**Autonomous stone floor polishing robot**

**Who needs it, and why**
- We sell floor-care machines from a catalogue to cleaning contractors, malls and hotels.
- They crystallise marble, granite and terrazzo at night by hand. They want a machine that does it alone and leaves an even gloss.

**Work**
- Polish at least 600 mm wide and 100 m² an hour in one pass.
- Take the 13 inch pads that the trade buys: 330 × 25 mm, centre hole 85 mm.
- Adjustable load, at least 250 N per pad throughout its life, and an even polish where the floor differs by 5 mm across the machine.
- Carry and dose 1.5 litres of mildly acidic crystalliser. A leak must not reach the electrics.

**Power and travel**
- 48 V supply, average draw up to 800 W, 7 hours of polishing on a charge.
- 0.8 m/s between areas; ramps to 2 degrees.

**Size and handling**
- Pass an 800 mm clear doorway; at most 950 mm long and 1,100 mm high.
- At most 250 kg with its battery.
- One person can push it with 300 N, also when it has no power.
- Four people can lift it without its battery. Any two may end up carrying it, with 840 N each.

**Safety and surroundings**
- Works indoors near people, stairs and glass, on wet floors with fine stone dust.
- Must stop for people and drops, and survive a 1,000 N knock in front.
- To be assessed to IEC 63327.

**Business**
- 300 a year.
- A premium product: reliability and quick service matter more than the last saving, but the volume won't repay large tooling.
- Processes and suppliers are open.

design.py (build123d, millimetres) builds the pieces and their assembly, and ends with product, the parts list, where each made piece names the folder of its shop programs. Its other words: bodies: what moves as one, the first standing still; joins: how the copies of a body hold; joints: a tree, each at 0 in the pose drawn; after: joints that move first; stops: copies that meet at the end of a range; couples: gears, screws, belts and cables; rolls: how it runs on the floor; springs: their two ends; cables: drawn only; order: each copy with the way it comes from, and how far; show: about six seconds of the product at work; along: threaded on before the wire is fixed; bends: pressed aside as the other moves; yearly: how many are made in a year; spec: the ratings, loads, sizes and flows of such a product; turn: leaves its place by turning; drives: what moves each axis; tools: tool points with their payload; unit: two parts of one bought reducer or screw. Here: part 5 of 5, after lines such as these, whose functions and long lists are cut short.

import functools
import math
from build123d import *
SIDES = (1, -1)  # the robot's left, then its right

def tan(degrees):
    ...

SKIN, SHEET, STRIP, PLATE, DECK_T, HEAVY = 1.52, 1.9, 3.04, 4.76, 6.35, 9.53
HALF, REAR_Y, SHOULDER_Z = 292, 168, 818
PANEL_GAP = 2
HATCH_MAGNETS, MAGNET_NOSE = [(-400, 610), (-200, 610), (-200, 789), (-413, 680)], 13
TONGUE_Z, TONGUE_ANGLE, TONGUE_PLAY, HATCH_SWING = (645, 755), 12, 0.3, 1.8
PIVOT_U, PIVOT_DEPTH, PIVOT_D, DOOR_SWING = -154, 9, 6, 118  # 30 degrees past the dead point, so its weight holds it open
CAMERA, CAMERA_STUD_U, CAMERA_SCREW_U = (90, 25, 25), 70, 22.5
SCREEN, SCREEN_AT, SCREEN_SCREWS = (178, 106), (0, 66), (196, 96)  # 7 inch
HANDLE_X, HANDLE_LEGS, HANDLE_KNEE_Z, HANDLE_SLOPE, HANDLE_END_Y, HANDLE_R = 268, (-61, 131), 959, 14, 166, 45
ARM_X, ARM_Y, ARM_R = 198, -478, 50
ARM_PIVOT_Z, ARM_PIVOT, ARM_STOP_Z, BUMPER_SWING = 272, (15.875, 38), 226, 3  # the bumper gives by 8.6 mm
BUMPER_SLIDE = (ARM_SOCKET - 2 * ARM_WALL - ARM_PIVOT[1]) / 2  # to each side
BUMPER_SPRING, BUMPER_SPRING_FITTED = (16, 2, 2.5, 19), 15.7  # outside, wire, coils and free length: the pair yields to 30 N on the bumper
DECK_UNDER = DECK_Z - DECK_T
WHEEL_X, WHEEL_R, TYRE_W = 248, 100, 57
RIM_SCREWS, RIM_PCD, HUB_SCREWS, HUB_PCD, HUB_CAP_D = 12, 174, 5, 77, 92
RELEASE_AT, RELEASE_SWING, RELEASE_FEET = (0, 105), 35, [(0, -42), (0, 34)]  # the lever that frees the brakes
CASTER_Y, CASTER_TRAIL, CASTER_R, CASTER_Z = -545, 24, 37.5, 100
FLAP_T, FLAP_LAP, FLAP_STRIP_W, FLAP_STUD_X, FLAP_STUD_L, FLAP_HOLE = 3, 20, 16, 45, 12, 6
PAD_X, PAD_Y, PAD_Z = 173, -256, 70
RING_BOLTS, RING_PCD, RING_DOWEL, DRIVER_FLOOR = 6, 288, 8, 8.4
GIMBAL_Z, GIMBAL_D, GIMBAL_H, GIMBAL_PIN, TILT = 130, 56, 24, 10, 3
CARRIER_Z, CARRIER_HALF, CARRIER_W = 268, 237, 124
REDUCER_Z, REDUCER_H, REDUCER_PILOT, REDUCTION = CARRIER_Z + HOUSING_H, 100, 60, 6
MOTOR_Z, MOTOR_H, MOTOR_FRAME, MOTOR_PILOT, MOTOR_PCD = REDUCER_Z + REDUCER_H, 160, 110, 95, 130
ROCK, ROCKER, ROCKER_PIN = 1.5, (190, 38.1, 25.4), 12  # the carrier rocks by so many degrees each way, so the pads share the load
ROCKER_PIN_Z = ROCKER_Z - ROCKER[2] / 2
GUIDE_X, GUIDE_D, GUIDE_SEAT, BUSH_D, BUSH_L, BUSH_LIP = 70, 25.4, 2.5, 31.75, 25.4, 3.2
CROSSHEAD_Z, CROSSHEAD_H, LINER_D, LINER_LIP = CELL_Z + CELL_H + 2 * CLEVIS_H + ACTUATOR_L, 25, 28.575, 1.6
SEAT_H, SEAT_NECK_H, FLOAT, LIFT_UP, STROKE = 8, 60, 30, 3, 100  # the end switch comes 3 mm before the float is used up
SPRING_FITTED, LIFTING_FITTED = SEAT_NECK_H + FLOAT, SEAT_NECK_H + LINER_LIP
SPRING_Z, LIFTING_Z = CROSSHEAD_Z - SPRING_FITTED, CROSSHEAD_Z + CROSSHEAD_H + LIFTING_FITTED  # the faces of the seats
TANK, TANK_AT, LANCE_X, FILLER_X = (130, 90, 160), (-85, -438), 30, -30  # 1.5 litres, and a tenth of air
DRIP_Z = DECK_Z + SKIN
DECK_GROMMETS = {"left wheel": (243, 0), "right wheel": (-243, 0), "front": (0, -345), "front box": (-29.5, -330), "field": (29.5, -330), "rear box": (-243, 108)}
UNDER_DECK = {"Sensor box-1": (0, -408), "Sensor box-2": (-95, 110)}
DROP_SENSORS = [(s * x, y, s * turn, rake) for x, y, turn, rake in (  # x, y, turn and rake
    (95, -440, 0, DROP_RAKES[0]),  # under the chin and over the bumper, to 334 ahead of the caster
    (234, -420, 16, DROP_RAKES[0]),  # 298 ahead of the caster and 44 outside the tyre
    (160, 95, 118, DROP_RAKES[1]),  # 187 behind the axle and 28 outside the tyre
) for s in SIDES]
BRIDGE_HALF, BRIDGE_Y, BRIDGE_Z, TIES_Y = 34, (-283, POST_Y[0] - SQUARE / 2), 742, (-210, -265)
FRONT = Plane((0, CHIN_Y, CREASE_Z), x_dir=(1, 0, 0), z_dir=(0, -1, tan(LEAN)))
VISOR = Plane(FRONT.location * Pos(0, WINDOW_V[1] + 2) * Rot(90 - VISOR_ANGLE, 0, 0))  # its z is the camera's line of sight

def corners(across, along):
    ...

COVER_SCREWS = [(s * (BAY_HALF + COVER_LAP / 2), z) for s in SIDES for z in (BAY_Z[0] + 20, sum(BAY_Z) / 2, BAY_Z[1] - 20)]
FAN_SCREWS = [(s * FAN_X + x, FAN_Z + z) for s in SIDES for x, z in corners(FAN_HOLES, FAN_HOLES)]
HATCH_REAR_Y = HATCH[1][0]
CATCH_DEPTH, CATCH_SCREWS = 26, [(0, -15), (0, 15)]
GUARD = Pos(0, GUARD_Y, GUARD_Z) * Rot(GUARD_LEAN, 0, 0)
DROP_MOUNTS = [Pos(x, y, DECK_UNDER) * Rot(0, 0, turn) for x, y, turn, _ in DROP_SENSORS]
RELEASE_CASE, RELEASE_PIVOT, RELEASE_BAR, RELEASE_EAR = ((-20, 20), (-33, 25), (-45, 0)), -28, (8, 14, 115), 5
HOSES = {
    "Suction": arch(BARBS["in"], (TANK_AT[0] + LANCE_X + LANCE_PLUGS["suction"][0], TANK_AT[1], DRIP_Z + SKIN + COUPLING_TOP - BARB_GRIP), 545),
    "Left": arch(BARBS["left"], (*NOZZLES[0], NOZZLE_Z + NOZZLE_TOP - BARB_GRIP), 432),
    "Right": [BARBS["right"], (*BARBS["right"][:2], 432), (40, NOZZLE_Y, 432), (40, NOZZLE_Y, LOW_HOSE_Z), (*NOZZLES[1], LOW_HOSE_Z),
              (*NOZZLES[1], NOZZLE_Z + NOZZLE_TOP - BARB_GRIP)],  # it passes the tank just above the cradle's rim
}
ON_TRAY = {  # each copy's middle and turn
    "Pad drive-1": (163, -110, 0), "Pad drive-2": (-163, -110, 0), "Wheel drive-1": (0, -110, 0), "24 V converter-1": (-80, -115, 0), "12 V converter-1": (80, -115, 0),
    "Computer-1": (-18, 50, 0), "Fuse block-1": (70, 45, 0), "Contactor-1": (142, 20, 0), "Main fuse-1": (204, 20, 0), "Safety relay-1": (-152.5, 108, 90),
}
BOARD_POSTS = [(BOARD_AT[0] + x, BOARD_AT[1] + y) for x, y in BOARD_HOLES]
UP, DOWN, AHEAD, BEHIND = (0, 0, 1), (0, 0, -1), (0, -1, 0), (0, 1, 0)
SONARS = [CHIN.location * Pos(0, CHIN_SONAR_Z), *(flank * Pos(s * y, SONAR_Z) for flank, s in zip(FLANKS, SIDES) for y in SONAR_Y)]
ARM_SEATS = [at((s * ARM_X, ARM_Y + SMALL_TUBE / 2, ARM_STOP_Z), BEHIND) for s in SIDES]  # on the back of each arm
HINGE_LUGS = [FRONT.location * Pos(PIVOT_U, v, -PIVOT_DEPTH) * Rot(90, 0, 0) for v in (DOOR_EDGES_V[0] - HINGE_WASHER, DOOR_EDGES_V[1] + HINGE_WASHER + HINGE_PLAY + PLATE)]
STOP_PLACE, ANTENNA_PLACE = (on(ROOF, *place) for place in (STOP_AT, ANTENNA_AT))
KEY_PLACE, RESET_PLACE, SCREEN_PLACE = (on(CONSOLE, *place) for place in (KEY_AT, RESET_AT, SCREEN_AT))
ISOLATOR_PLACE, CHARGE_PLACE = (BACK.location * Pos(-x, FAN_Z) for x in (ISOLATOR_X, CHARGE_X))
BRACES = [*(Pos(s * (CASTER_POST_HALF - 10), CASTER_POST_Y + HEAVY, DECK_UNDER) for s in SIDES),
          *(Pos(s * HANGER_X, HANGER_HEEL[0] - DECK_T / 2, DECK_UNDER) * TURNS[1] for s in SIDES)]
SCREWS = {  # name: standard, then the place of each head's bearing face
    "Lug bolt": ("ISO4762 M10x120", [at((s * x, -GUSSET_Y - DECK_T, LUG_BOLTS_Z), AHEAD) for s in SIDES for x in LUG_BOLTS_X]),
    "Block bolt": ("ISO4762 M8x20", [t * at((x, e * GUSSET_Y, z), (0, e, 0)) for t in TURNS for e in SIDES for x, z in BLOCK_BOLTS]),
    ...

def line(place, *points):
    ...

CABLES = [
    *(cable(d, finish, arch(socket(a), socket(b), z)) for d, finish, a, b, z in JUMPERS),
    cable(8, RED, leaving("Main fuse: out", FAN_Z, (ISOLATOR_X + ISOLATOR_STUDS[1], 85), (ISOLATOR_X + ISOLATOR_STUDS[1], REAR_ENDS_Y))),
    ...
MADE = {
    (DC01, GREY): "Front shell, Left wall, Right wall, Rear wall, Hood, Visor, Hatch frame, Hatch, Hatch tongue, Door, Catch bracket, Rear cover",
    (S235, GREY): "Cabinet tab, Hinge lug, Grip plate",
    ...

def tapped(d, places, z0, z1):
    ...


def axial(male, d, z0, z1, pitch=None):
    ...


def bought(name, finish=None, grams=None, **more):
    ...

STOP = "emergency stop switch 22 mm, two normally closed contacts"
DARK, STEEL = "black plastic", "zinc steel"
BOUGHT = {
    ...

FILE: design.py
    "Weld stud": bought("weld stud ISO 13918 PT M4x10", STEEL, material="mild steel", threads=axial(True, 4, 1, 10)),
    "Flap stud": bought(f"weld stud ISO 13918 PT M4x{FLAP_STUD_L}", STEEL, material="mild steel", threads=axial(True, 4, 1, FLAP_STUD_L)), "Flap nut": bought("ISO10511 M4"),
    "Hatch pin": bought("plain weld pin ISO 13918 UT 4x10", STEEL, material="mild steel"),
    "Door catch": bought("magnetic door catch 40 N with reed switch", DARK, 30, threads=tapped(4, CATCH_SCREWS, 0, 10)),
    "Depth camera": bought("stereo depth camera 90 x 25 x 25, USB 5 V 2 W", DARK, 75, threads=tapped(3, [(s * CAMERA_SCREW_U, 0) for s in SIDES], 0, 5)),
    "Lens": bought("self-adhesive lens window 9 mm", "chrome", material="acrylic"),
    "Chin camera": bought("snap-in camera for floor markers and cones, USB 5 V 1 W", "#262626 plastic", 35, material="ABS"),
    "Sonar": bought("snap-in ultrasonic sensor 5 V, RS-485", "#262626 plastic", 15, material="ABS"),
    "Grip washer": bought("spacing washer 26 x 6.6 x 3", "blackened steel", material="steel"), "Grip cap": bought("self-adhesive domed cap 14", DARK, material="ABS"),
    "Tube plug": bought("ribbed tube plug 1-1/8 inch", DARK, material="TPE"),
    "Stop switch": bought(STOP, "#e0c020 plastic", 50, threads=axial(True, 22, 0, -13, 1)), "Stop button": bought(STOP, "#c0181e plastic", 10),
    "Key switch": bought("key switch 22 mm, 48 V 1 A", DARK, 60, threads=axial(True, 22, 0, -13, 1)),
    "Reset button": bought("push button 22 mm, 24 V, one normally open contact", "#2050a0 plastic", 40, threads=axial(True, 22, 0, -13, 1)),
    "Switch nut": bought("panel nut M22x1", DARK, material="PA6", threads=axial(False, 22, 0, 5, 1)),
    "Antenna": bought("stub antenna 4G and Wi-Fi, M8 panel mount", DARK, 20, threads=axial(True, 8, 0, -12)),
    "Screen": bought("7 inch panel-mount touchscreen, 12 V 5 W", DARK, 450, threads=tapped(4, corners(*SCREEN_SCREWS), 0, 5.5)),
    "Isolator": bought("battery isolator switch 58 V 200 A, M30, shrouded terminals", "#b02018 plastic", 160, threads=axial(True, 30, 0, -13, 1.5)),
    "Charge socket": bought("capped charge socket 58 V 30 A, M30", DARK, 70, threads=axial(True, 30, 0, -13, 1.5)),
    "Socket nut": bought("panel nut M30x1.5", DARK, material="PA6", threads=axial(False, 30, 0, 6, 1.5)),
    "Fan": bought("fan 80 x 25, 24 V 2 W", DARK, 90),
    **{name: bought(standard, "blackened steel" if name in ("Lug bolt", "Arm stop screw") else STEEL) for name, (standard, _) in SCREWS.items()},
}


def of(name, *numbers):
    return [f"{name}-{n}" for n in numbers]


def every(name, count=None):
    return of(name, *range(1, (count or len(SCREWS[name][1])) + 1))


def share(k, **counts):
    """The copies that belong to side, grip, hose or drop sensor k, counted from 1: so many of each piece."""
    return [f"{name.replace('_', ' ')}-{(k - 1) * n + i + 1}" for name, n in counts.items() for i in range(n)]


def put(names, way=None, travel=60):
    return {"put": [names] if isinstance(names, str) else names, **({"from": list(way), "travel": travel} if way else {})}


def group(name, steps, way, travel):
    return [{"group": name, "steps": steps}, put("@" + name, way, travel)]


def moves(*points):
    return [list(Vector(*b) - Vector(*a)) for a, b in zip(points, points[1:])]


def facing(place):
    return tuple(Plane(place).z_dir)


def drive_in(name, names=None, travel=None):
    """Each screw goes in along its own axis; those that point the same way go in one step."""
    standard, places = SCREWS[name]
    ways = {}
    for copy, place in zip(every(name), places):
        if names is None or copy in names:
            ways.setdefault(tuple(round(v, 5) for v in facing(place)), []).append(copy)
    return [put(some, way, travel or int(standard.split("x")[1]) + 5) for way, some in ways.items()]


def back(way):
    return tuple(-v for v in way)


def hinge(name, on_body, moves, point, axis, **more):
    return {"name": name, "type": "hinge", "on": on_body, "moves": moves, "at": list(point), "axis": list(axis), **more}


HANDS = [(1, 1, "left"), (2, -1, "right")]  # the number of a side's copies, its sign and its name
OUT, UPHILL = tuple(FRONT.z_dir), tuple(FRONT.y_dir)
CAMERA_STUDS, DOOR_STUDS = (1, 2), (3, 4)


def wheel_steps(k, s):
    """While the axle is pressed in, a tube backs the bearing's inner ring through the open seat of the seal; the seal goes in last, greased, over a sleeve on the shank."""
    out = (s, 0, 0)
    stator = group(f"stator {k}", [put(f"Wheel stator-{k}"), put(f"Encoder head-{k}", back(out))], out, 60)
    axle = group(f"axle {k}", [put(f"Axle-{k}"), put(f"Axle key-{k}", UP, 20), *stator, put(share(k, Brake_magnet=1, Brake_disc=1, Brake_hub=1), out),
                               put(f"Wave washer-{k}", out, 20)], out, 150)
    cover = group(f"cover {k}", [put(f"Wheel cover-{k}"), put(share(k, Cover_bearing_inner=1, Cover_bearing_outer=1), back(out))], out, 60)
    wheel = [put(f"Rim-{k}"), put(f"Tyre-{k}", back(out), 80), put(share(k, Rim_bearing_inner=1, Rim_bearing_outer=1), out, 80),
             put(f"Encoder ring-{k}", out), put(f"Magnet ring-{k}", out),
             *axle, *cover, *drive_in("Rim screw", share(k, Rim_screw=RIM_SCREWS)), put(f"Hub cap-{k}", out), *drive_in("Hub screw", share(k, Hub_screw=HUB_SCREWS)),
             put(f"Wheel seal-{k}", back(out), 80), put(f"Axle grommet-{k}", back(out), 15)]
    mount = [put(f"Axle block-{k}"), *(put(gusset, (0, s * e, 0)) for gusset, e in zip(share(k, Wheel_gusset=2), SIDES)), *drive_in("Block bolt", share(k, Block_bolt=4))]
    return [*group(f"wheel mount {k}", mount, DOWN, 120), put(f"Lug shim-{k}", DOWN, 40), put(share(k, Gusset_spacer=2), back(out), 150),
            *drive_in("Lug bolt", share(k, Lug_bolt=2)), put(share(k, Lug_nut=2), BEHIND, 20),
            *group(f"wheel {k}", wheel, out, 130), put(f"Axle clamp-{k}", DOWN, 30), *drive_in("Clamp bolt", share(k, Clamp_bolt=2))]


def spindle_steps(k):
    """The circlip goes in from above, round the bare thread, where pliers reach its lugs."""
    inner, outer = share(k, Spindle_bearing_inner=2), share(k, Spindle_bearing_outer=2)
    shaft = [put(f"Spindle-{k}"), put([inner[0], outer[0]], UP, 130), put(share(k, Inner_spacer=1, Outer_spacer=1), UP, 110), put([inner[1], outer[1]], UP, 80)]
    unit = [put(f"Spindle housing-{k}"), *group(f"spindle {k}", shaft, UP, 250), put(f"Circlip-{k}", UP), put(f"Locknut-{k}", UP),
            {"put": [f"Spindle key-{k}"], "path": [[0, 10, 0], [0, 0, 40]]}, put(f"Spindle seal-{k}", DOWN, 170)]
    return group(f"spindle unit {k}", unit, UP, 170)


def disc_steps(k, s):
    rings = [put(f"Pad driver-{k}"), put(share(k, Ring_dowel=2), UP), *(put(name, UP) for name in share(k, Weight_ring=2))]
    return [put(f"Slinger-{k}", DOWN, 80), put(f"Centring ring-{k}", DOWN, 80), put(f"Top disc-{k}", DOWN, 70), put(f"Gimbal ring-{k}", DOWN, 30), put(f"Cross pin-{k}", (s, 0, 0)),
            put(f"Nose set screw-{k}", DOWN, 15), put(f"Yoke-{k}", DOWN, 35),
            *(put(pin, (0, e, 0), 25) for pin, e in zip(share(k, Yoke_pin=2), SIDES)), put(share(k, Pin_set_screw=2), DOWN, 40), put(f"Yoke cap-{k}", DOWN, 15),
            *group(f"rings {k}", rings, DOWN, 95), *drive_in("Yoke screw", share(k, Yoke_screw=4)),
            *drive_in("Ring bolt", share(k, Ring_bolt=RING_BOLTS)), put(f"Hook face-{k}", DOWN, 20), put(f"Pad-{k}", DOWN, 20)]


def flank_steps(k, s):
    out = (s, 0, 0)
    grips = [step for n in (2 * k - 1, 2 * k) for step in group(f"grip {n}",
        [put(f"Grip bar-{n}"), *(put(cap, (0, e, 0), 10) for cap, e in zip(share(n, Grip_cap=2), SIDES)), put(share(n, Grip_post=2), back(out), 20),
         put(share(n, Grip_washer=2), back(out), 10)], out, 30)]
    return [put(share(k, Hatch_magnet=len(HATCH_MAGNETS)), back(out), 15), *grips, *drive_in("Grip screw", share(k, Grip_screw=4))]


def hatch_steps(k, s):
    """The leads are plugged in through the opening; then the hatch is hooked in at the rear and swung onto its pins and magnets."""
    swing = {"at": [s * (HALF - SKIN), HATCH_REAR_Y - PANEL_GAP / 2, 0], "axis": [0, 0, s], "angle": HATCH_SWING}
    return [{"group": f"hatch {k}", "steps": [put(f"Hatch-{k}"), put(share(k, Hatch_pin=2, Hatch_tongue=2), (-s, 0, 0), 15)]},
            {"put": [f"@hatch {k}"], "turn": swing, "path": [[s * 12 * tan(HATCH_SWING), -12, 0], [s * 30, 0, 0]]}]


def arm_steps(k, s):
    return [*group(f"socket {k}", [put(f"Arm socket-{k}"), put(f"Arm foot-{k}", UP, 20), put(f"Weld nut-{k}", BEHIND, 15)], UP, 90), *drive_in("Pivot bolt", [f"Pivot bolt-{k}"]),
            put(f"Pivot nut-{k}", (s, 0, 0), 20), put(f"Bumper spring-{k}", DOWN, 30),
            *group(f"arm stop {k}", [put(f"Arm stop screw-{k}"), put(f"Arm stop nut-{k}", AHEAD, 30)], BEHIND, 30),
            put(f"Bumper switch-{k}", AHEAD, 15), put(f"Bumper switch nut-{k}", AHEAD, 30)]


def hose_steps(n, name):
    return group(f"hose {n}", [put(f"{name} hose-1"), put(share(n, Hose_clip=2), DOWN, 10)], UP, 130)


def drop_steps(n):
    beside = back(Plane(DROP_MOUNTS[n - 1]).x_dir)
    return group(f"drop sensor {n}", [put(f"Drop bracket-{n}"), put(f"Drop sensor-{n}", beside, 20), *drive_in("Drop sensor screw", share(n, Drop_sensor_screw=2))], DOWN, 60)


def panel_steps(device, nut, place):
    return [put(device, facing(place), 70), put(nut, back(facing(place)), 50)]


CHASSIS_STEPS = [put("Deck-1"), put(every("Deck beam", 2) + every("Wheel lug", 4) + every("Guard hanger", 2) + ["Caster post-1"], DOWN),
                 put(every("Post brace", len(BRACES)), DOWN, 40), put(every("Flap stud", 2), AHEAD, 20),
                 put(every("Frame post", 4), UP), put(every("Tray rail", 2), UP, 220), put(every("Top rail", 2), UP), put(every("Grommet", len(DECK_GROMMETS)), UP, 20),
                 put(every("Head collar", 2), UP, 20), put(list(UNDER_DECK), DOWN), *drive_in("Sensor screw"),
                 *(step for n in range(1, len(DROP_SENSORS) + 1) for step in drop_steps(n)), *drive_in("Drop bracket screw"),
                 put(["Release case-1", "Release lever-1"], DOWN), *drive_in("Release bolt", travel=170)]
SEAL_STEPS = [put("Front seal-1", AHEAD), *(put(f"Side seal-{k}", (s, 0, 0), 30) for k, s, _ in HANDS)]
CASTER_STEPS = [put("Post flap-1", AHEAD, 20), put("Flap strip-1", AHEAD, 20), put(every("Flap nut", 2), AHEAD, 15),
                put("Caster shelf-1", AHEAD), *drive_in("Shelf bolt"),
                *group("caster", [put(["Caster plate-1", "Caster fork-1", "Caster wheels-1"]), put("Caster axle nut-1", (1, 0, 0), 15), put("Caster axle nut-2", (-1, 0, 0), 15)],
                       AHEAD, 120),
                *drive_in("Caster bolt"), put(every("Caster nut", 4), DOWN, 15), put("Lidar bracket-1", AHEAD, 90), *drive_in("Lidar foot screw"),
                put(["Lidar-1", "Lidar plug-1"], AHEAD), *drive_in("Lidar screw"), put("Lens-5", AHEAD, 10)]
ROCKER_STEPS = [put("Rocker-1"), put("Rocker pin-1", AHEAD, 70), put(every("Buffer", 2), UP, 15),
                *(step for k, e, _ in HANDS for step in group(f"rocker lug {k}", [put(f"Rocker lug-{k}"), put(f"Rocker bush-{k}", (0, -e, 0), 20)], (0, e, 0), 30))]
HEAD_STEPS = [*group("guide", [put("Guide block-1"), put(of("Bush", 1, 2), UP, 30), put(of("Bush", 3, 4), DOWN, 40), put(every("Wiper", 2), DOWN, 15)], UP, 30),
              *drive_in("Guide bolt"),
              put("Load cell-1", UP, 90), *drive_in("Load cell screw"), put("Clevis-1", UP, 70), put(["Actuator case-1", "Actuator rod-1"], UP),
              *drive_in("Clevis bolt", ["Clevis bolt-1"]), put("Clevis nut-1", AHEAD, 20),
              put("Bulkhead-1", BEHIND, 360), {"put": every("Bulkhead bolt"), "path": [[0, 0, 20], [0, -30, 0], [0, 0, 500]]},
              *group("head", [put("Carrier-1"), *group("rocker", ROCKER_STEPS, DOWN, 30), *drive_in("Rocker bolt"), *spindle_steps(1), *spindle_steps(2)], DOWN, 390),
              put(every("Guide post", 2), UP, 160), put(every("Post foot washer", 2), DOWN, 10), *drive_in("Post foot bolt"),
              *(put(share(k, Reducer_case=1, Reducer_output=1, Reducer_input=1), UP) for k in (1, 2)), *drive_in("Housing bolt"),
              *(step for k in (1, 2) for step in group(f"collar {k}", [put(f"Shaft collar-{k}"), *drive_in("Collar screw", [f"Collar screw-{k}"])], UP, 220)),
              put(of("Spring seat", 1, 2), UP, 200), put(every("Spring", 2), UP, 190),
              *group("crosshead", [put("Crosshead-1"), put(every("Liner", 2), UP, 30), put("Clevis-2", DOWN, 25)], UP, 140), *drive_in("Clevis bolt", ["Clevis bolt-2"]),
              put("Clevis nut-2", AHEAD, 20), put(every("Lifting spring", 2), UP, 80), put(of("Spring seat", 3, 4), UP, 80),
              put(every("Post cap", 2), UP, 10), *drive_in("Post cap bolt"), *(put(share(k, Pad_motor_case=1, Pad_motor_rotor=1), UP) for k in (1, 2)), *drive_in("Motor bolt")]
TRAY_STEPS = [put("Tray-1"), put("Slot grommet-1", UP, 20), put(list(ON_TRAY), UP), *drive_in("Unit screw"), put(every("Board standoff", len(BOARD_POSTS)), UP, 15),
              put("Motion board-1", UP), put("Board cover-1", UP), *drive_in("Board screw")]
DRIP_STEPS = [put("Drip tray-1"), put(every("Drip tray end", 2), UP, 40), put("Drain pipe-1", DOWN, 20), put(["Tank cradle-1", "Pump bracket-1"], UP), put("Pump-1", AHEAD, 80),
              *drive_in("Pump screw")]
SUPPLY_STEPS = [put("Battery-1", BEHIND, 330), *group("strap", [put("Battery strap-1"), put("Strap pad-1", DOWN, 20)], BEHIND, 80), *drive_in("Strap bolt"),
                *group("drip tray", DRIP_STEPS, UP, 100), *drive_in("Dosing screw"), put(every("Nozzle seal", 2), UP, 40), put(every("Nozzle", 2), UP, 130),
                *group("tank", [put("Tank-1"), put(["Suction lance-1", "Hose coupling-1"], UP, 185), put("Tank cap-1", UP, 25)], UP, 60),
                *hose_steps(2, "Left"), *hose_steps(3, "Right"), *hose_steps(1, "Suction"),
                put(every("Tray mount", 4), UP, 20), *group("tray", TRAY_STEPS, UP, 220), *drive_in("Tray screw"),
                put("Cable bridge-1", UP, 160), *drive_in("Bridge screw"), {"put": every("Cable tie", len(TIES_Y)), "in_place": "tied"}]
CABINET_STEPS = [
    put("Front shell-1"), put("Visor-1", OUT), put(every("Hinge lug", 2) + ["Catch bracket-1"] + of("Weld stud", *CAMERA_STUDS), back(OUT), 40),
    *(step for (k, s, _), wall in zip(HANDS, ("Left wall-1", "Right wall-1"))
      for step in group(f"wall {k}", [put(wall), put(share(k, Hatch_frame=1, Cabinet_tab=1, Grip_plate=1), (-s, 0, 0), 200)], (s, 0, 0), 200)),
    put("Rear wall-1", BEHIND), put("Hood-1", UP, 120), put(every("Clinch nut", len(COVER_SCREWS)), AHEAD, 10), *flank_steps(1, 1), *flank_steps(2, -1),
    *group("camera", [put("Camera housing-1"), put("Depth camera-1", tuple(VISOR.z_dir)), *drive_in("Camera screw"), put(of("Lens", 1, 2, 3), tuple(VISOR.z_dir), 10)], back(OUT),
           50), put(of("Stud nut", *CAMERA_STUDS), back(OUT), 15),
    put("Door catch-1", OUT, 40), *drive_in("Catch screw"), put("Hinge pin-3", UPHILL, 20), put("Hinge pin-4", back(UPHILL), 20), put("Hinge washer-1", UPHILL, 10),
    put("Hinge washer-2", back(UPHILL), 10),
    *group("door", [put("Door-1"), put(of("Weld stud", *DOOR_STUDS), back(OUT), 30), put("Door pull-1", back(OUT), 30), put(of("Stud nut", *DOOR_STUDS), back(OUT), 25)], OUT, 40),
    put("Hinge pin-1", UPHILL, 20), put("Hinge pin-2", back(UPHILL), 20),
    *panel_steps(["Stop switch-1", "Stop button-1"], "Switch nut-1", STOP_PLACE), *panel_steps("Key switch-1", "Switch nut-2", KEY_PLACE),
    *panel_steps("Reset button-1", "Switch nut-3", RESET_PLACE), *panel_steps("Antenna-1", "Antenna nut-1", ANTENNA_PLACE),
    put("Screen-1", facing(SCREEN_PLACE)), *drive_in("Screen screw"), *panel_steps("Isolator-1", "Socket nut-1", ISOLATOR_PLACE),
    *panel_steps("Charge socket-1", "Socket nut-2", CHARGE_PLACE),
    put(every("Fan", 2), AHEAD, 40), put(every("Filter guard", 2), BEHIND, 20), *drive_in("Fan screw"), put(every("Fan nut", len(FAN_SCREWS)), AHEAD, 15),
    *(step for k in (1, 2) for step in group(f"filter {k}", [put(f"Filter cap-{k}"), put(f"Vent filter-{k}", AHEAD, 20)], BEHIND, 20))]
GUARD_STEPS = [
    *(step for k, s, _ in HANDS for step in group(f"handle {k}", [put(f"Handle base-{k}"), put(f"Handle post-{k}", UP), put(f"Handle bow-{k}", UP),
        put(f"Tube plug-{k}", (0, 1, -tan(HANDLE_SLOPE)), 20)], UP, 40)),
    *({"put": share(k, **{name: 2}), "path": [[0, 0, 20], [s * 40, 0, 0]]} for name in ("Handle washer", "Handle bolt") for k, s, _ in HANDS),
    *(step for k, s, _ in HANDS for step in group(f"rail {k}", [put(f"Side rail-{k}"), put(share(k, Rail_tab=2), (-s, 0, 0), 20)], (s, 0, 0), 40)),
    *(put(share(k, Rail_washer=2), (s, 0, 0), 20) for k, s, _ in HANDS), *drive_in("Rail bolt"),
    *({"put": share(k, Rail_nut=2), "path": [[-s * 18, 0, 0], [0, -20, 0], [-s * 60, 0, 0], [0, 0, -200]]} for k, s, _ in HANDS),
    *group("bumper", [put("Bumper-1"), put(every("Bumper arm", 2), BEHIND, 30), put(every("Arm pivot", 2), (1, 0, 0), 40), put(of("Tube plug", 3, 4), BEHIND, 20),
                      *arm_steps(1, 1), *arm_steps(2, -1)], DOWN, 300),
    *drive_in("Arm bolt"),
    *group("rear guard", [put("Rear guard-1"), put(every("Guard foot", 2), facing(GUARD), 20)], back(facing(GUARD)), 60), *drive_in("Guard bolt"),
    *({"put": share(k, Guard_nut=2), "path": [list(Plane(GUARD).z_dir * 15), [-s * 80, 0, 0], [0, 0, -150]]} for k, s, _ in HANDS)]

WELDS = {  # MIG fillets on frame and guards; TIG corner seams, ground flush, on the cabinet; hatch frames, tongues and catch bracket spot-welded; grip plates stitch-welded; studs by capacitor discharge
    "Drip tray-1": [*every("Drip tray end", 2), "Drain pipe-1", "Tank cradle-1", "Pump bracket-1"],  # ends and pipe by TIG, tried with water; cradle and bracket spot-welded
    "Deck-1": every("Deck beam", 2) + every("Frame post", 4) + every("Wheel lug", 4) + every("Guard hanger", 2) + every("Post brace", len(BRACES)) + ["Caster post-1"],
    "Caster post-1": every("Post brace", 2) + every("Flap stud", 2), "Tray rail-1": of("Frame post", 1, 3), "Tray rail-2": of("Frame post", 2, 4), "Top rail-1": of("Frame post", 1, 2),
    "Top rail-2": of("Frame post", 3, 4),
    "Front shell-1": ["Left wall-1", "Right wall-1", "Hood-1", "Visor-1", "Catch bracket-1", *every("Hinge lug", 2)],
    "Left wall-1": ["Rear wall-1", "Hood-1", "Hatch frame-1", "Cabinet tab-1", "Grip plate-1"],
    "Right wall-1": ["Rear wall-1", "Hood-1", "Hatch frame-2", "Cabinet tab-2", "Grip plate-2"], "Rear wall-1": ["Hood-1", *every("Grip plate", 2)],
    **{f"Weld stud-{n}": ["Front shell-1"] for n in CAMERA_STUDS}, "Door-1": of("Weld stud", *DOOR_STUDS), "Bumper-1": every("Bumper arm", 2), "Rear guard-1": every("Guard foot", 2),
    **{copy: others for k in (1, 2) for copy, others in ((f"Handle base-{k}", share(k, Handle_post=1, Handle_bow=1)), (f"Handle bow-{k}", [f"Handle post-{k}"]),
                                                         (f"Hatch-{k}", share(k, Hatch_tongue=2, Hatch_pin=2)), (f"Guard hanger-{k}", [f"Post brace-{k + 2}"]),
                                                         (f"Side rail-{k}", share(k, Rail_tab=2)), (f"Bumper arm-{k}", [f"Arm pivot-{k}"]),
                                                         (f"Arm socket-{k}", share(k, Arm_foot=1, Weld_nut=1)))},
}
PRESSED = {  # a pad is pushed over its yoke's spigot, but it is the hook face that holds and drives it
    "Suction hose-1": ["Pump-1", "Hose coupling-1"], "Left hose-1": ["Pump-1", "Nozzle-1"], "Right hose-1": ["Pump-1", "Nozzle-2"],
    "Rear wall-1": every("Clinch nut", len(COVER_SCREWS)), "Hinge lug-1": of("Hinge pin", 1, 3), "Hinge lug-2": of("Hinge pin", 2, 4), "Crosshead-1": every("Liner", 2),
    "Bumper-1": of("Tube plug", 3, 4), "Guide block-1": every("Bush", 4) + every("Wiper", 2), "Rocker-1": ["Rocker pin-1"],
    **{f"{name}-{k}": others for k in (1, 2) for name, others in (
        ("Axle", share(k, Rim_bearing_inner=1, Wheel_stator=1, Axle_grommet=1)), ("Rim", share(k, Rim_bearing_outer=1, Wheel_seal=1)),
        ("Wheel cover", share(k, Cover_bearing_outer=1)),
        ("Spindle", share(k, Spindle_bearing_inner=2, Slinger=1)), ("Spindle housing", share(k, Spindle_seal=1)), ("Yoke", share(k, Yoke_cap=1, Pad=1)),
        ("Pad driver", share(k, Ring_dowel=2)), ("Rocker lug", share(k, Rocker_bush=1)), ("Handle bow", share(k, Tube_plug=1)))},
}
GLUED = {  # epoxy under tyres, magnets and encoders; retaining compound in the keyed brake; adhesive backs on the rest
    "Depth camera-1": of("Lens", 1, 2, 3), "Chin camera-1": ["Lens-4"], "Battery strap-1": ["Strap pad-1"], **{f"Grip bar-{n}": share(n, Grip_cap=2) for n in (1, 2, 3, 4)},
    "Lidar-1": ["Lens-5"], "Deck-1": ["Front seal-1", *every("Side seal", 2)], "Rocker-1": every("Buffer", 2),
    **{f"{name}-{k}": others for k in (1, 2) for name, others in (
        ("Hatch frame", share(k, Hatch_magnet=len(HATCH_MAGNETS))), ("Rim", share(k, Tyre=1, Magnet_ring=1, Encoder_ring=1)), ("Wheel stator", share(k, Encoder_head=1)), ("Axle", share(k, Brake_magnet=1)),
        ("Slinger", share(k, Centring_ring=1)), ("Pad driver", share(k, Hook_face=1)))},
}
SNAPPED = {"Front shell-1": ["Sonar-1", "Chin camera-1"], "Left wall-1": of("Sonar", 2, 3), "Right wall-1": of("Sonar", 4, 5), "Rear wall-1": every("Rear sonar", 2),
           **{f"Filter guard-{k}": [f"Filter cap-{k}"] for k in (1, 2)}}
CLAMPED = {**{f"{name} hose-1": share(n, Hose_clip=2) for n, name in enumerate(HOSES, 1)}, **{f"Guide post-{k}": [f"Shaft collar-{k}"] for k in (1, 2)}}
ATTRACTED = {f"Hatch-{k}": share(k, Hatch_magnet=len(HATCH_MAGNETS)) for k in (1, 2)}
TIED = {"Cable bridge-1": every("Cable tie", len(TIES_Y))}

BODIES = {
    "chassis": ["Deck-1"],
    "door": ["Door-1", "Door pull-1", *of("Weld stud", *DOOR_STUDS), *of("Stud nut", *DOOR_STUDS)],
    "caster fork": ["Caster fork-1", *every("Caster axle nut", 2)],
    "caster wheels": ["Caster wheels-1"],
    "bumper": ["Bumper-1", *every("Bumper arm", 2), *every("Arm pivot", 2), *of("Tube plug", 3, 4)],
    "release lever": ["Release lever-1"],
    "crosshead": ["Crosshead-1", "Actuator rod-1", "Clevis-2", "Clevis bolt-2", "Clevis nut-2", *every("Liner", 2)],
    "posts": ["Rocker-1", "Rocker pin-1", *(copy for k in (1, 2) for copy in share(k, Guide_post=1, Shaft_collar=1, Collar_screw=1, Spring_seat=2, Spring=1, Lifting_spring=1,
                                                                                    Post_cap=1, Post_cap_bolt=1, Post_foot_bolt=1, Post_foot_washer=1, Buffer=1))],
    "head": ["Carrier-1", *(copy for k in (1, 2) for copy in share(k, Rocker_lug=1, Rocker_bush=1, Rocker_bolt=2, Spindle_housing=1, Spindle_bearing_outer=2, Outer_spacer=1,
                                                                   Circlip=1, Spindle_seal=1, Reducer_case=1, Housing_bolt=4, Pad_motor_case=1, Motor_bolt=4))],
    **{f"{hand} {body}": names for k, _, hand in HANDS for body, names in (
        ("wheel", share(k, Rim=1, Tyre=1, Magnet_ring=1, Encoder_ring=1, Wheel_seal=1, Rim_bearing_outer=1, Cover_bearing_outer=1, Brake_disc=1, Brake_hub=1, Wheel_cover=1, Hub_cap=1,
                        Rim_screw=RIM_SCREWS, Hub_screw=HUB_SCREWS)),
        ("rotor", share(k, Pad_motor_rotor=1, Reducer_input=1)),
        ("spindle", share(k, Spindle=1, Spindle_bearing_inner=2, Inner_spacer=1, Locknut=1, Spindle_key=1, Reducer_output=1, Slinger=1, Centring_ring=1, Cross_pin=1, Nose_set_screw=1)),
        ("gimbal", share(k, Gimbal_ring=1)),
        ("disc", share(k, Yoke=1, Yoke_cap=1, Yoke_pin=2, Pin_set_screw=2, Pad_driver=1, Weight_ring=2, Ring_dowel=2, Top_disc=1, Ring_bolt=RING_BOLTS, Yoke_screw=4, Hook_face=1, Pad=1)))},
}
# The float sets the load: 165 N on each pad where it begins, and 480 N at the lift's end switch, 27 mm on.
# At the working load each pad bears 305 N. It asks 10.6 N m at a friction of 0.3 and 17.7 N m at 0.5, of the 18 rated; as the crystalliser dries, the lift eases it by the motors' current.
PRESSURE = 12  # mm of float at the working load

product = {
    "name": "Autonomous stone floor polishing robot",
    "yearly": 300,
    "pieces": {**{name: {"folder": name.lower().replace(" ", "_"), "material": material, "finish": finish} for (material, finish), names in MADE.items()
                  for name in names.split(", ")}, **BOUGHT},
    "bodies": BODIES,
    "joins": [*([a, b, how] for how, table in (("weld", WELDS), ("press", PRESSED), ("glue", GLUED), ("snap", SNAPPED), ("clamp", CLAMPED), ("tie", TIED),
                                               ("magnet", ATTRACTED)) for b, others in table.items() for a in others), ["Tank-1", "Tank cradle-1", "rests"]],

    "joints": [
        hinge("door", "chassis", "door", HINGE_LUGS[0].position, back(UPHILL), range=[0, DOOR_SWING], holds_by=["Door catch-1", "Door-1"]),
        hinge("caster swivel", "chassis", "caster fork", (0, CASTER_Y, CASTER_Z), UP),
        hinge("caster roll", "caster fork", "caster wheels", (0, CASTER_Y + CASTER_TRAIL, CASTER_R), (1, 0, 0)),
        {"name": "lift", "type": "slide", "on": "chassis", "moves": "crosshead", "at": [0, PAD_Y, CROSSHEAD_Z], "axis": list(UP), "range": [LIFT_UP - STROKE, LIFT_UP]},  # between the end switches
        {"name": "float", "type": "slide", "on": "crosshead", "moves": "posts", "at": [0, PAD_Y, CROSSHEAD_Z], "axis": list(UP), "range": [0, FLOAT], "after": {"lift": -PAD_Z}},
        hinge("head roll", "posts", "head", (0, PAD_Y, ROCKER_PIN_Z), BEHIND, range=[-ROCK, ROCK], holds_by=["Buffer-1", "Carrier-1"]),
        {"name": "bumper", "type": "turn-slide", "on": "chassis", "moves": "bumper", "at": [0, ARM_Y, ARM_PIVOT_Z], "axis": [1, 0, 0],
         "range": {"turn": [0, BUMPER_SWING], "slide": [-BUMPER_SLIDE, BUMPER_SLIDE]}, "after": {"bumper.turn": BUMPER_SWING}},  # as it slides, one arm rides back on its switch's ball
        hinge("brake release", "chassis", "release lever", (*RELEASE_AT, DECK_UNDER + RELEASE_PIVOT), (1, 0, 0), range=[0, RELEASE_SWING],
              holds_by=["Release case-1", "Release lever-1"]),
        *(joint for k, s, hand in HANDS for joint in (
            hinge(f"{hand} wheel", "chassis", f"{hand} wheel", (s * WHEEL_X, 0, WHEEL_R), (1, 0, 0)),
            hinge(f"{hand} pad", "head", f"{hand} spindle", (s * PAD_X, PAD_Y, CARRIER_Z), UP),
            hinge(f"{hand} pad rotor", "head", f"{hand} rotor", (s * PAD_X, PAD_Y, MOTOR_Z), UP),
            hinge(f"{hand} pad pitch", f"{hand} spindle", f"{hand} gimbal", (s * PAD_X, PAD_Y, GIMBAL_Z), (1, 0, 0), range=[-TILT, TILT],
                  holds_by=[f"Centring ring-{k}", f"Top disc-{k}"]),
            hinge(f"{hand} pad roll", f"{hand} gimbal", f"{hand} disc", (s * PAD_X, PAD_Y, GIMBAL_Z), (0, 1, 0), range=[-TILT, TILT],
                  holds_by=[f"Centring ring-{k}", f"Top disc-{k}"]))),
    ],
    "stops": [
        {"joint": "door", "at": 0, "between": ["Door-1", "Door catch-1"]}, {"joint": "door", "at": DOOR_SWING, "between": ["Door-1", "Hinge pin-3"]},
        {"joint": "float", "at": 0, "between": ["Spring seat-3", "Liner-1"]}, {"joint": "float", "at": FLOAT, "between": ["Spring seat-1", "Crosshead-1"]},
        {"joint": "bumper.turn", "at": 0, "between": ["Bumper arm-1", "Bumper switch-1"]}, {"joint": "bumper.turn", "at": BUMPER_SWING, "between": ["Bumper arm-1", "Arm stop screw-1"]},
        *({"joint": "bumper.slide", "at": s * BUMPER_SLIDE, "between": share(k, Arm_pivot=1, Arm_socket=1)} for k, s, _ in HANDS),
        *({"joint": "brake release", "at": angle, "between": ["Release lever-1", "Release case-1"]} for angle in (0, RELEASE_SWING)),
        *({"joint": f"{hand} pad {joint}", "at": e * TILT, "between": [f"Gimbal ring-{k}", f"{other}-{k}"]} for k, _, hand in HANDS for joint,
          other in (("pitch", "Spindle"), ("roll", "Yoke")) for e in SIDES),
    ],
    "couples": [{"follows": f"{hand} pad rotor", "drive": f"{hand} pad", "ratio": REDUCTION, "between": share(k, Reducer_input=1, Reducer_output=1), "unit": True} for k, _,
                hand in HANDS],
    "bends": [pair for k in (1, 2) for pair in (share(k, Centring_ring=1, Top_disc=1), [f"Buffer-{k}", "Carrier-1"], share(k, Head_collar=1, Spindle_housing=1),
                                                share(k, Head_collar=1, Reducer_case=1))],
    "springs": [spring for k, s, _ in HANDS for spring in (
        {"copy": f"Spring-{k}", "from": ["posts", [s * GUIDE_X, PAD_Y, SPRING_Z]], "to": ["crosshead", [s * GUIDE_X, PAD_Y, CROSSHEAD_Z]]},
        {"copy": f"Lifting spring-{k}", "from": ["crosshead", [s * GUIDE_X, PAD_Y, LIFTING_Z - LIFTING_FITTED]], "to": ["posts", [s * GUIDE_X, PAD_Y, LIFTING_Z]]},
        {"copy": f"Bumper spring-{k}", "from": ["bumper", line(ARM_SEATS[k - 1], (0, 0, 0))[0]], "to": ["chassis", line(ARM_SEATS[k - 1], (0, 0, BUMPER_SPRING_FITTED))[0]]})],
    "rolls": {"along": list(AHEAD), "wheels": [["left wheel", "Tyre-1"], ["right wheel", "Tyre-2"], ["caster roll", "Caster wheels-1"]]},
    "drives": [
        {"joint": "lift", "by": ["Actuator case-1", "Actuator rod-1"], "rated": 2000, "peak": 2000, "speed": 10, "brake": True},
        *({"joint": f"{hand} wheel", "by": share(k, Wheel_stator=1, Magnet_ring=1), "rated": 12, "peak": 30, "speed": 460, "brake": True} for k, _, hand in HANDS),
        *({"joint": f"{hand} pad", "by": share(k, Pad_motor_case=1, Pad_motor_rotor=1), "rated": 18, "peak": 36, "speed": 3000} for k, _, hand in HANDS),
    ],
    "tools": [{"on": "Tank-1", "at": [*TANK_AT, DRIP_Z + TANK[2] / 2], "payload_kg": 1.5},
              *({"on": f"Pad-{k}", "at": [s * PAD_X, PAD_Y, PAD_Z], "payload_kg": 0} for k, s, _ in HANDS)],
    # Rails
    #   48 V: battery (BMS; the key switch closes its 10 mA wake input) - 100 A main fuse - isolator - fuse block, in 16 mm2.
    #     73 A peak: the drives limit what they draw to 28 A for each pad and 12 A for the wheels, and the converters take 5 A. The motors' higher peaks flow at low speed.
    #   Charge socket: 30 A fuse in the fuse block (6 mm2), so it is dead with the isolator off. The BMS bars travel while it charges.
    #   48 V drive bus: fuse block - precharged contactor - 50 A to each pad drive (6 mm2), 30 A to the wheel drive (4 mm2).
    #   24 V, 6 A: converter (5 A fuse) - motion board, safety relay and its sensors.    12 V, 8 A: converter (5 A fuse) - computer.    5 V, 1 A and 3.3 V: made on the motion board.
    # Loads and inputs
    #   Pad motors, 24 A rated and 48 A peak, and their Hall sensors: each its pad drive, by a power and a Hall service loop.
    #   Hub motors, 5 A rated and 13 A peak, their Hall boards, encoders and 24 V brakes: the wheel drive, by one cable through each axle.
    #   Lift actuator (2.5 A; end switches and potentiometer), pump, two fans, load cell, float switch and five sonars: each its connector on the motion board.
    #   Lidar (Ethernet and 12 V), depth and chin cameras (USB), screen and antenna: the computer.    CAN: computer - motion board - drives - battery.
    # Stop circuit
    #   Inputs of the safety relay: stop button (two channels), door reed, the computer's watchdog, the lidar's two field outputs and, from the wheel drive, each wheel's encoder and Hall signals;
    #     by the front sensor box, two bumper switches and four drop sensors; by the rear one, two drop sensors, two rear sonars and the release lever's switch.
    #   Latched stops: stop button, door, watchdog, release lever, and a wheel that breaks a limit or a bar. They open the safe torque off of all three drives, the contactor and the board's
    #     lift and pump supply; the wheel brakes then close. They end only on the reset button, with the contactor's mirror contact closed; a bar doesn't hinder the reset.
    #   Limits: forward 0.8 m/s while the lidar's field, 500 ahead of the bumper and 760 wide, is free; 0.06 m/s from 0.6 s after it is entered, with a ramp between (it polishes at 0.05 m/s);
    #     reverse 0.3 m/s; turning 12 degrees a second, at which the bumper's ends meet what lies beside them with 0.5 J.
    #   Bars don't latch. One that comes on against the way of travel opens the wheel drive's torque off until the wheels stand; the other way stays free, so the robot backs off by itself.
    #     Bumper and front drop sensors bar all travel but straight back; rear drop sensors bar reverse travel of either wheel.
    #     The rear sonars, at 150 mm, bar only backing with both wheels; they are muted going forward, standing and turning, in which the tail stays within the rails' width.
    #     The computer reads limits and bars on the watchdog's lead.
    #   Stopping takes, with 0.1 s of delay, on the brakes alone and 2 degrees downhill: 310 mm from 0.8 m/s, of the field's 500 and the drop sensors' 334; 62 mm from 0.3 m/s,
    #     of the 120 from rear guard to sonar threshold and the rear drop sensors' 187; 8.3 mm from 0.06 m/s with the switch's travel, of the bumper's 8.6.
    #   Without power, the lever under the rear skirt frees both brakes and a key winds the head up; the robot then rolls by hand.
    "cables": CABLES,
    "order": [
        *CHASSIS_STEPS, *HEAD_STEPS, *disc_steps(1, 1), *disc_steps(2, -1), *wheel_steps(1, 1), *wheel_steps(2, -1), *CASTER_STEPS, *SUPPLY_STEPS, *SEAL_STEPS,
        *group("cabinet", CABINET_STEPS, UP, 660), put(of("Cabinet washer", 1, 2), BEHIND, 10), put(of("Cabinet washer", 3, 4), DOWN, 10), *drive_in("Tab screw"),
        *drive_in("Rear screw"),
        *hatch_steps(1, 1), *hatch_steps(2, -1), *(put(name, facing(place), 30) for name, place in zip(every("Sonar", 5), SONARS)), put(every("Rear sonar", 2), BEHIND, 30),
        put("Chin camera-1", AHEAD, 30), put("Lens-4", AHEAD, 10), put("Rear cover-1", BEHIND, 20),
        *drive_in("Cover screw"), *GUARD_STEPS,
    ],
    "show": [
        {"move": {"roll": 300}, "seconds": 1},
        {"move": {"lift": -PAD_Z}, "seconds": 1},
        {"move": {"lift": -PAD_Z - PRESSURE, "float": PRESSURE}, "seconds": 0.4},
        {"move": {"roll": 750, "left pad": 1440, "right pad": -1440}, "seconds": 3, "steady": True},
        {"move": {"lift": -PAD_Z, "float": 0}, "seconds": 0.3},
        {"move": {"lift": 0}, "seconds": 0.8},
    ],
    "spec": {
        "size": [710, 790, 960],
        "grams": 168000 + 40000,
        "volts": 48, "watts": 800, "run_hours": 7,
        "flows": [{"of": "crystalliser", "bar": 1, "in": [*HOSES[name][0][:2], HOSES[name][0][2] + 3], "out": [*HOSES[name][-1][:2], HOSES[name][-1][2] + 3], "bore": 3}
                  for name in HOSES],
        "loads": [{"on": "Handle bow-1", "newtons": 300, "way": list(AHEAD)}, {"on": "Bumper-1", "newtons": 1000, "way": list(BEHIND)},
                  {"on": "Grip bar-1", "newtons": 840, "way": list(UP)}],  # pushed by hand; a collision; lifted without its battery, with two of the four carriers bearing it
    },
}
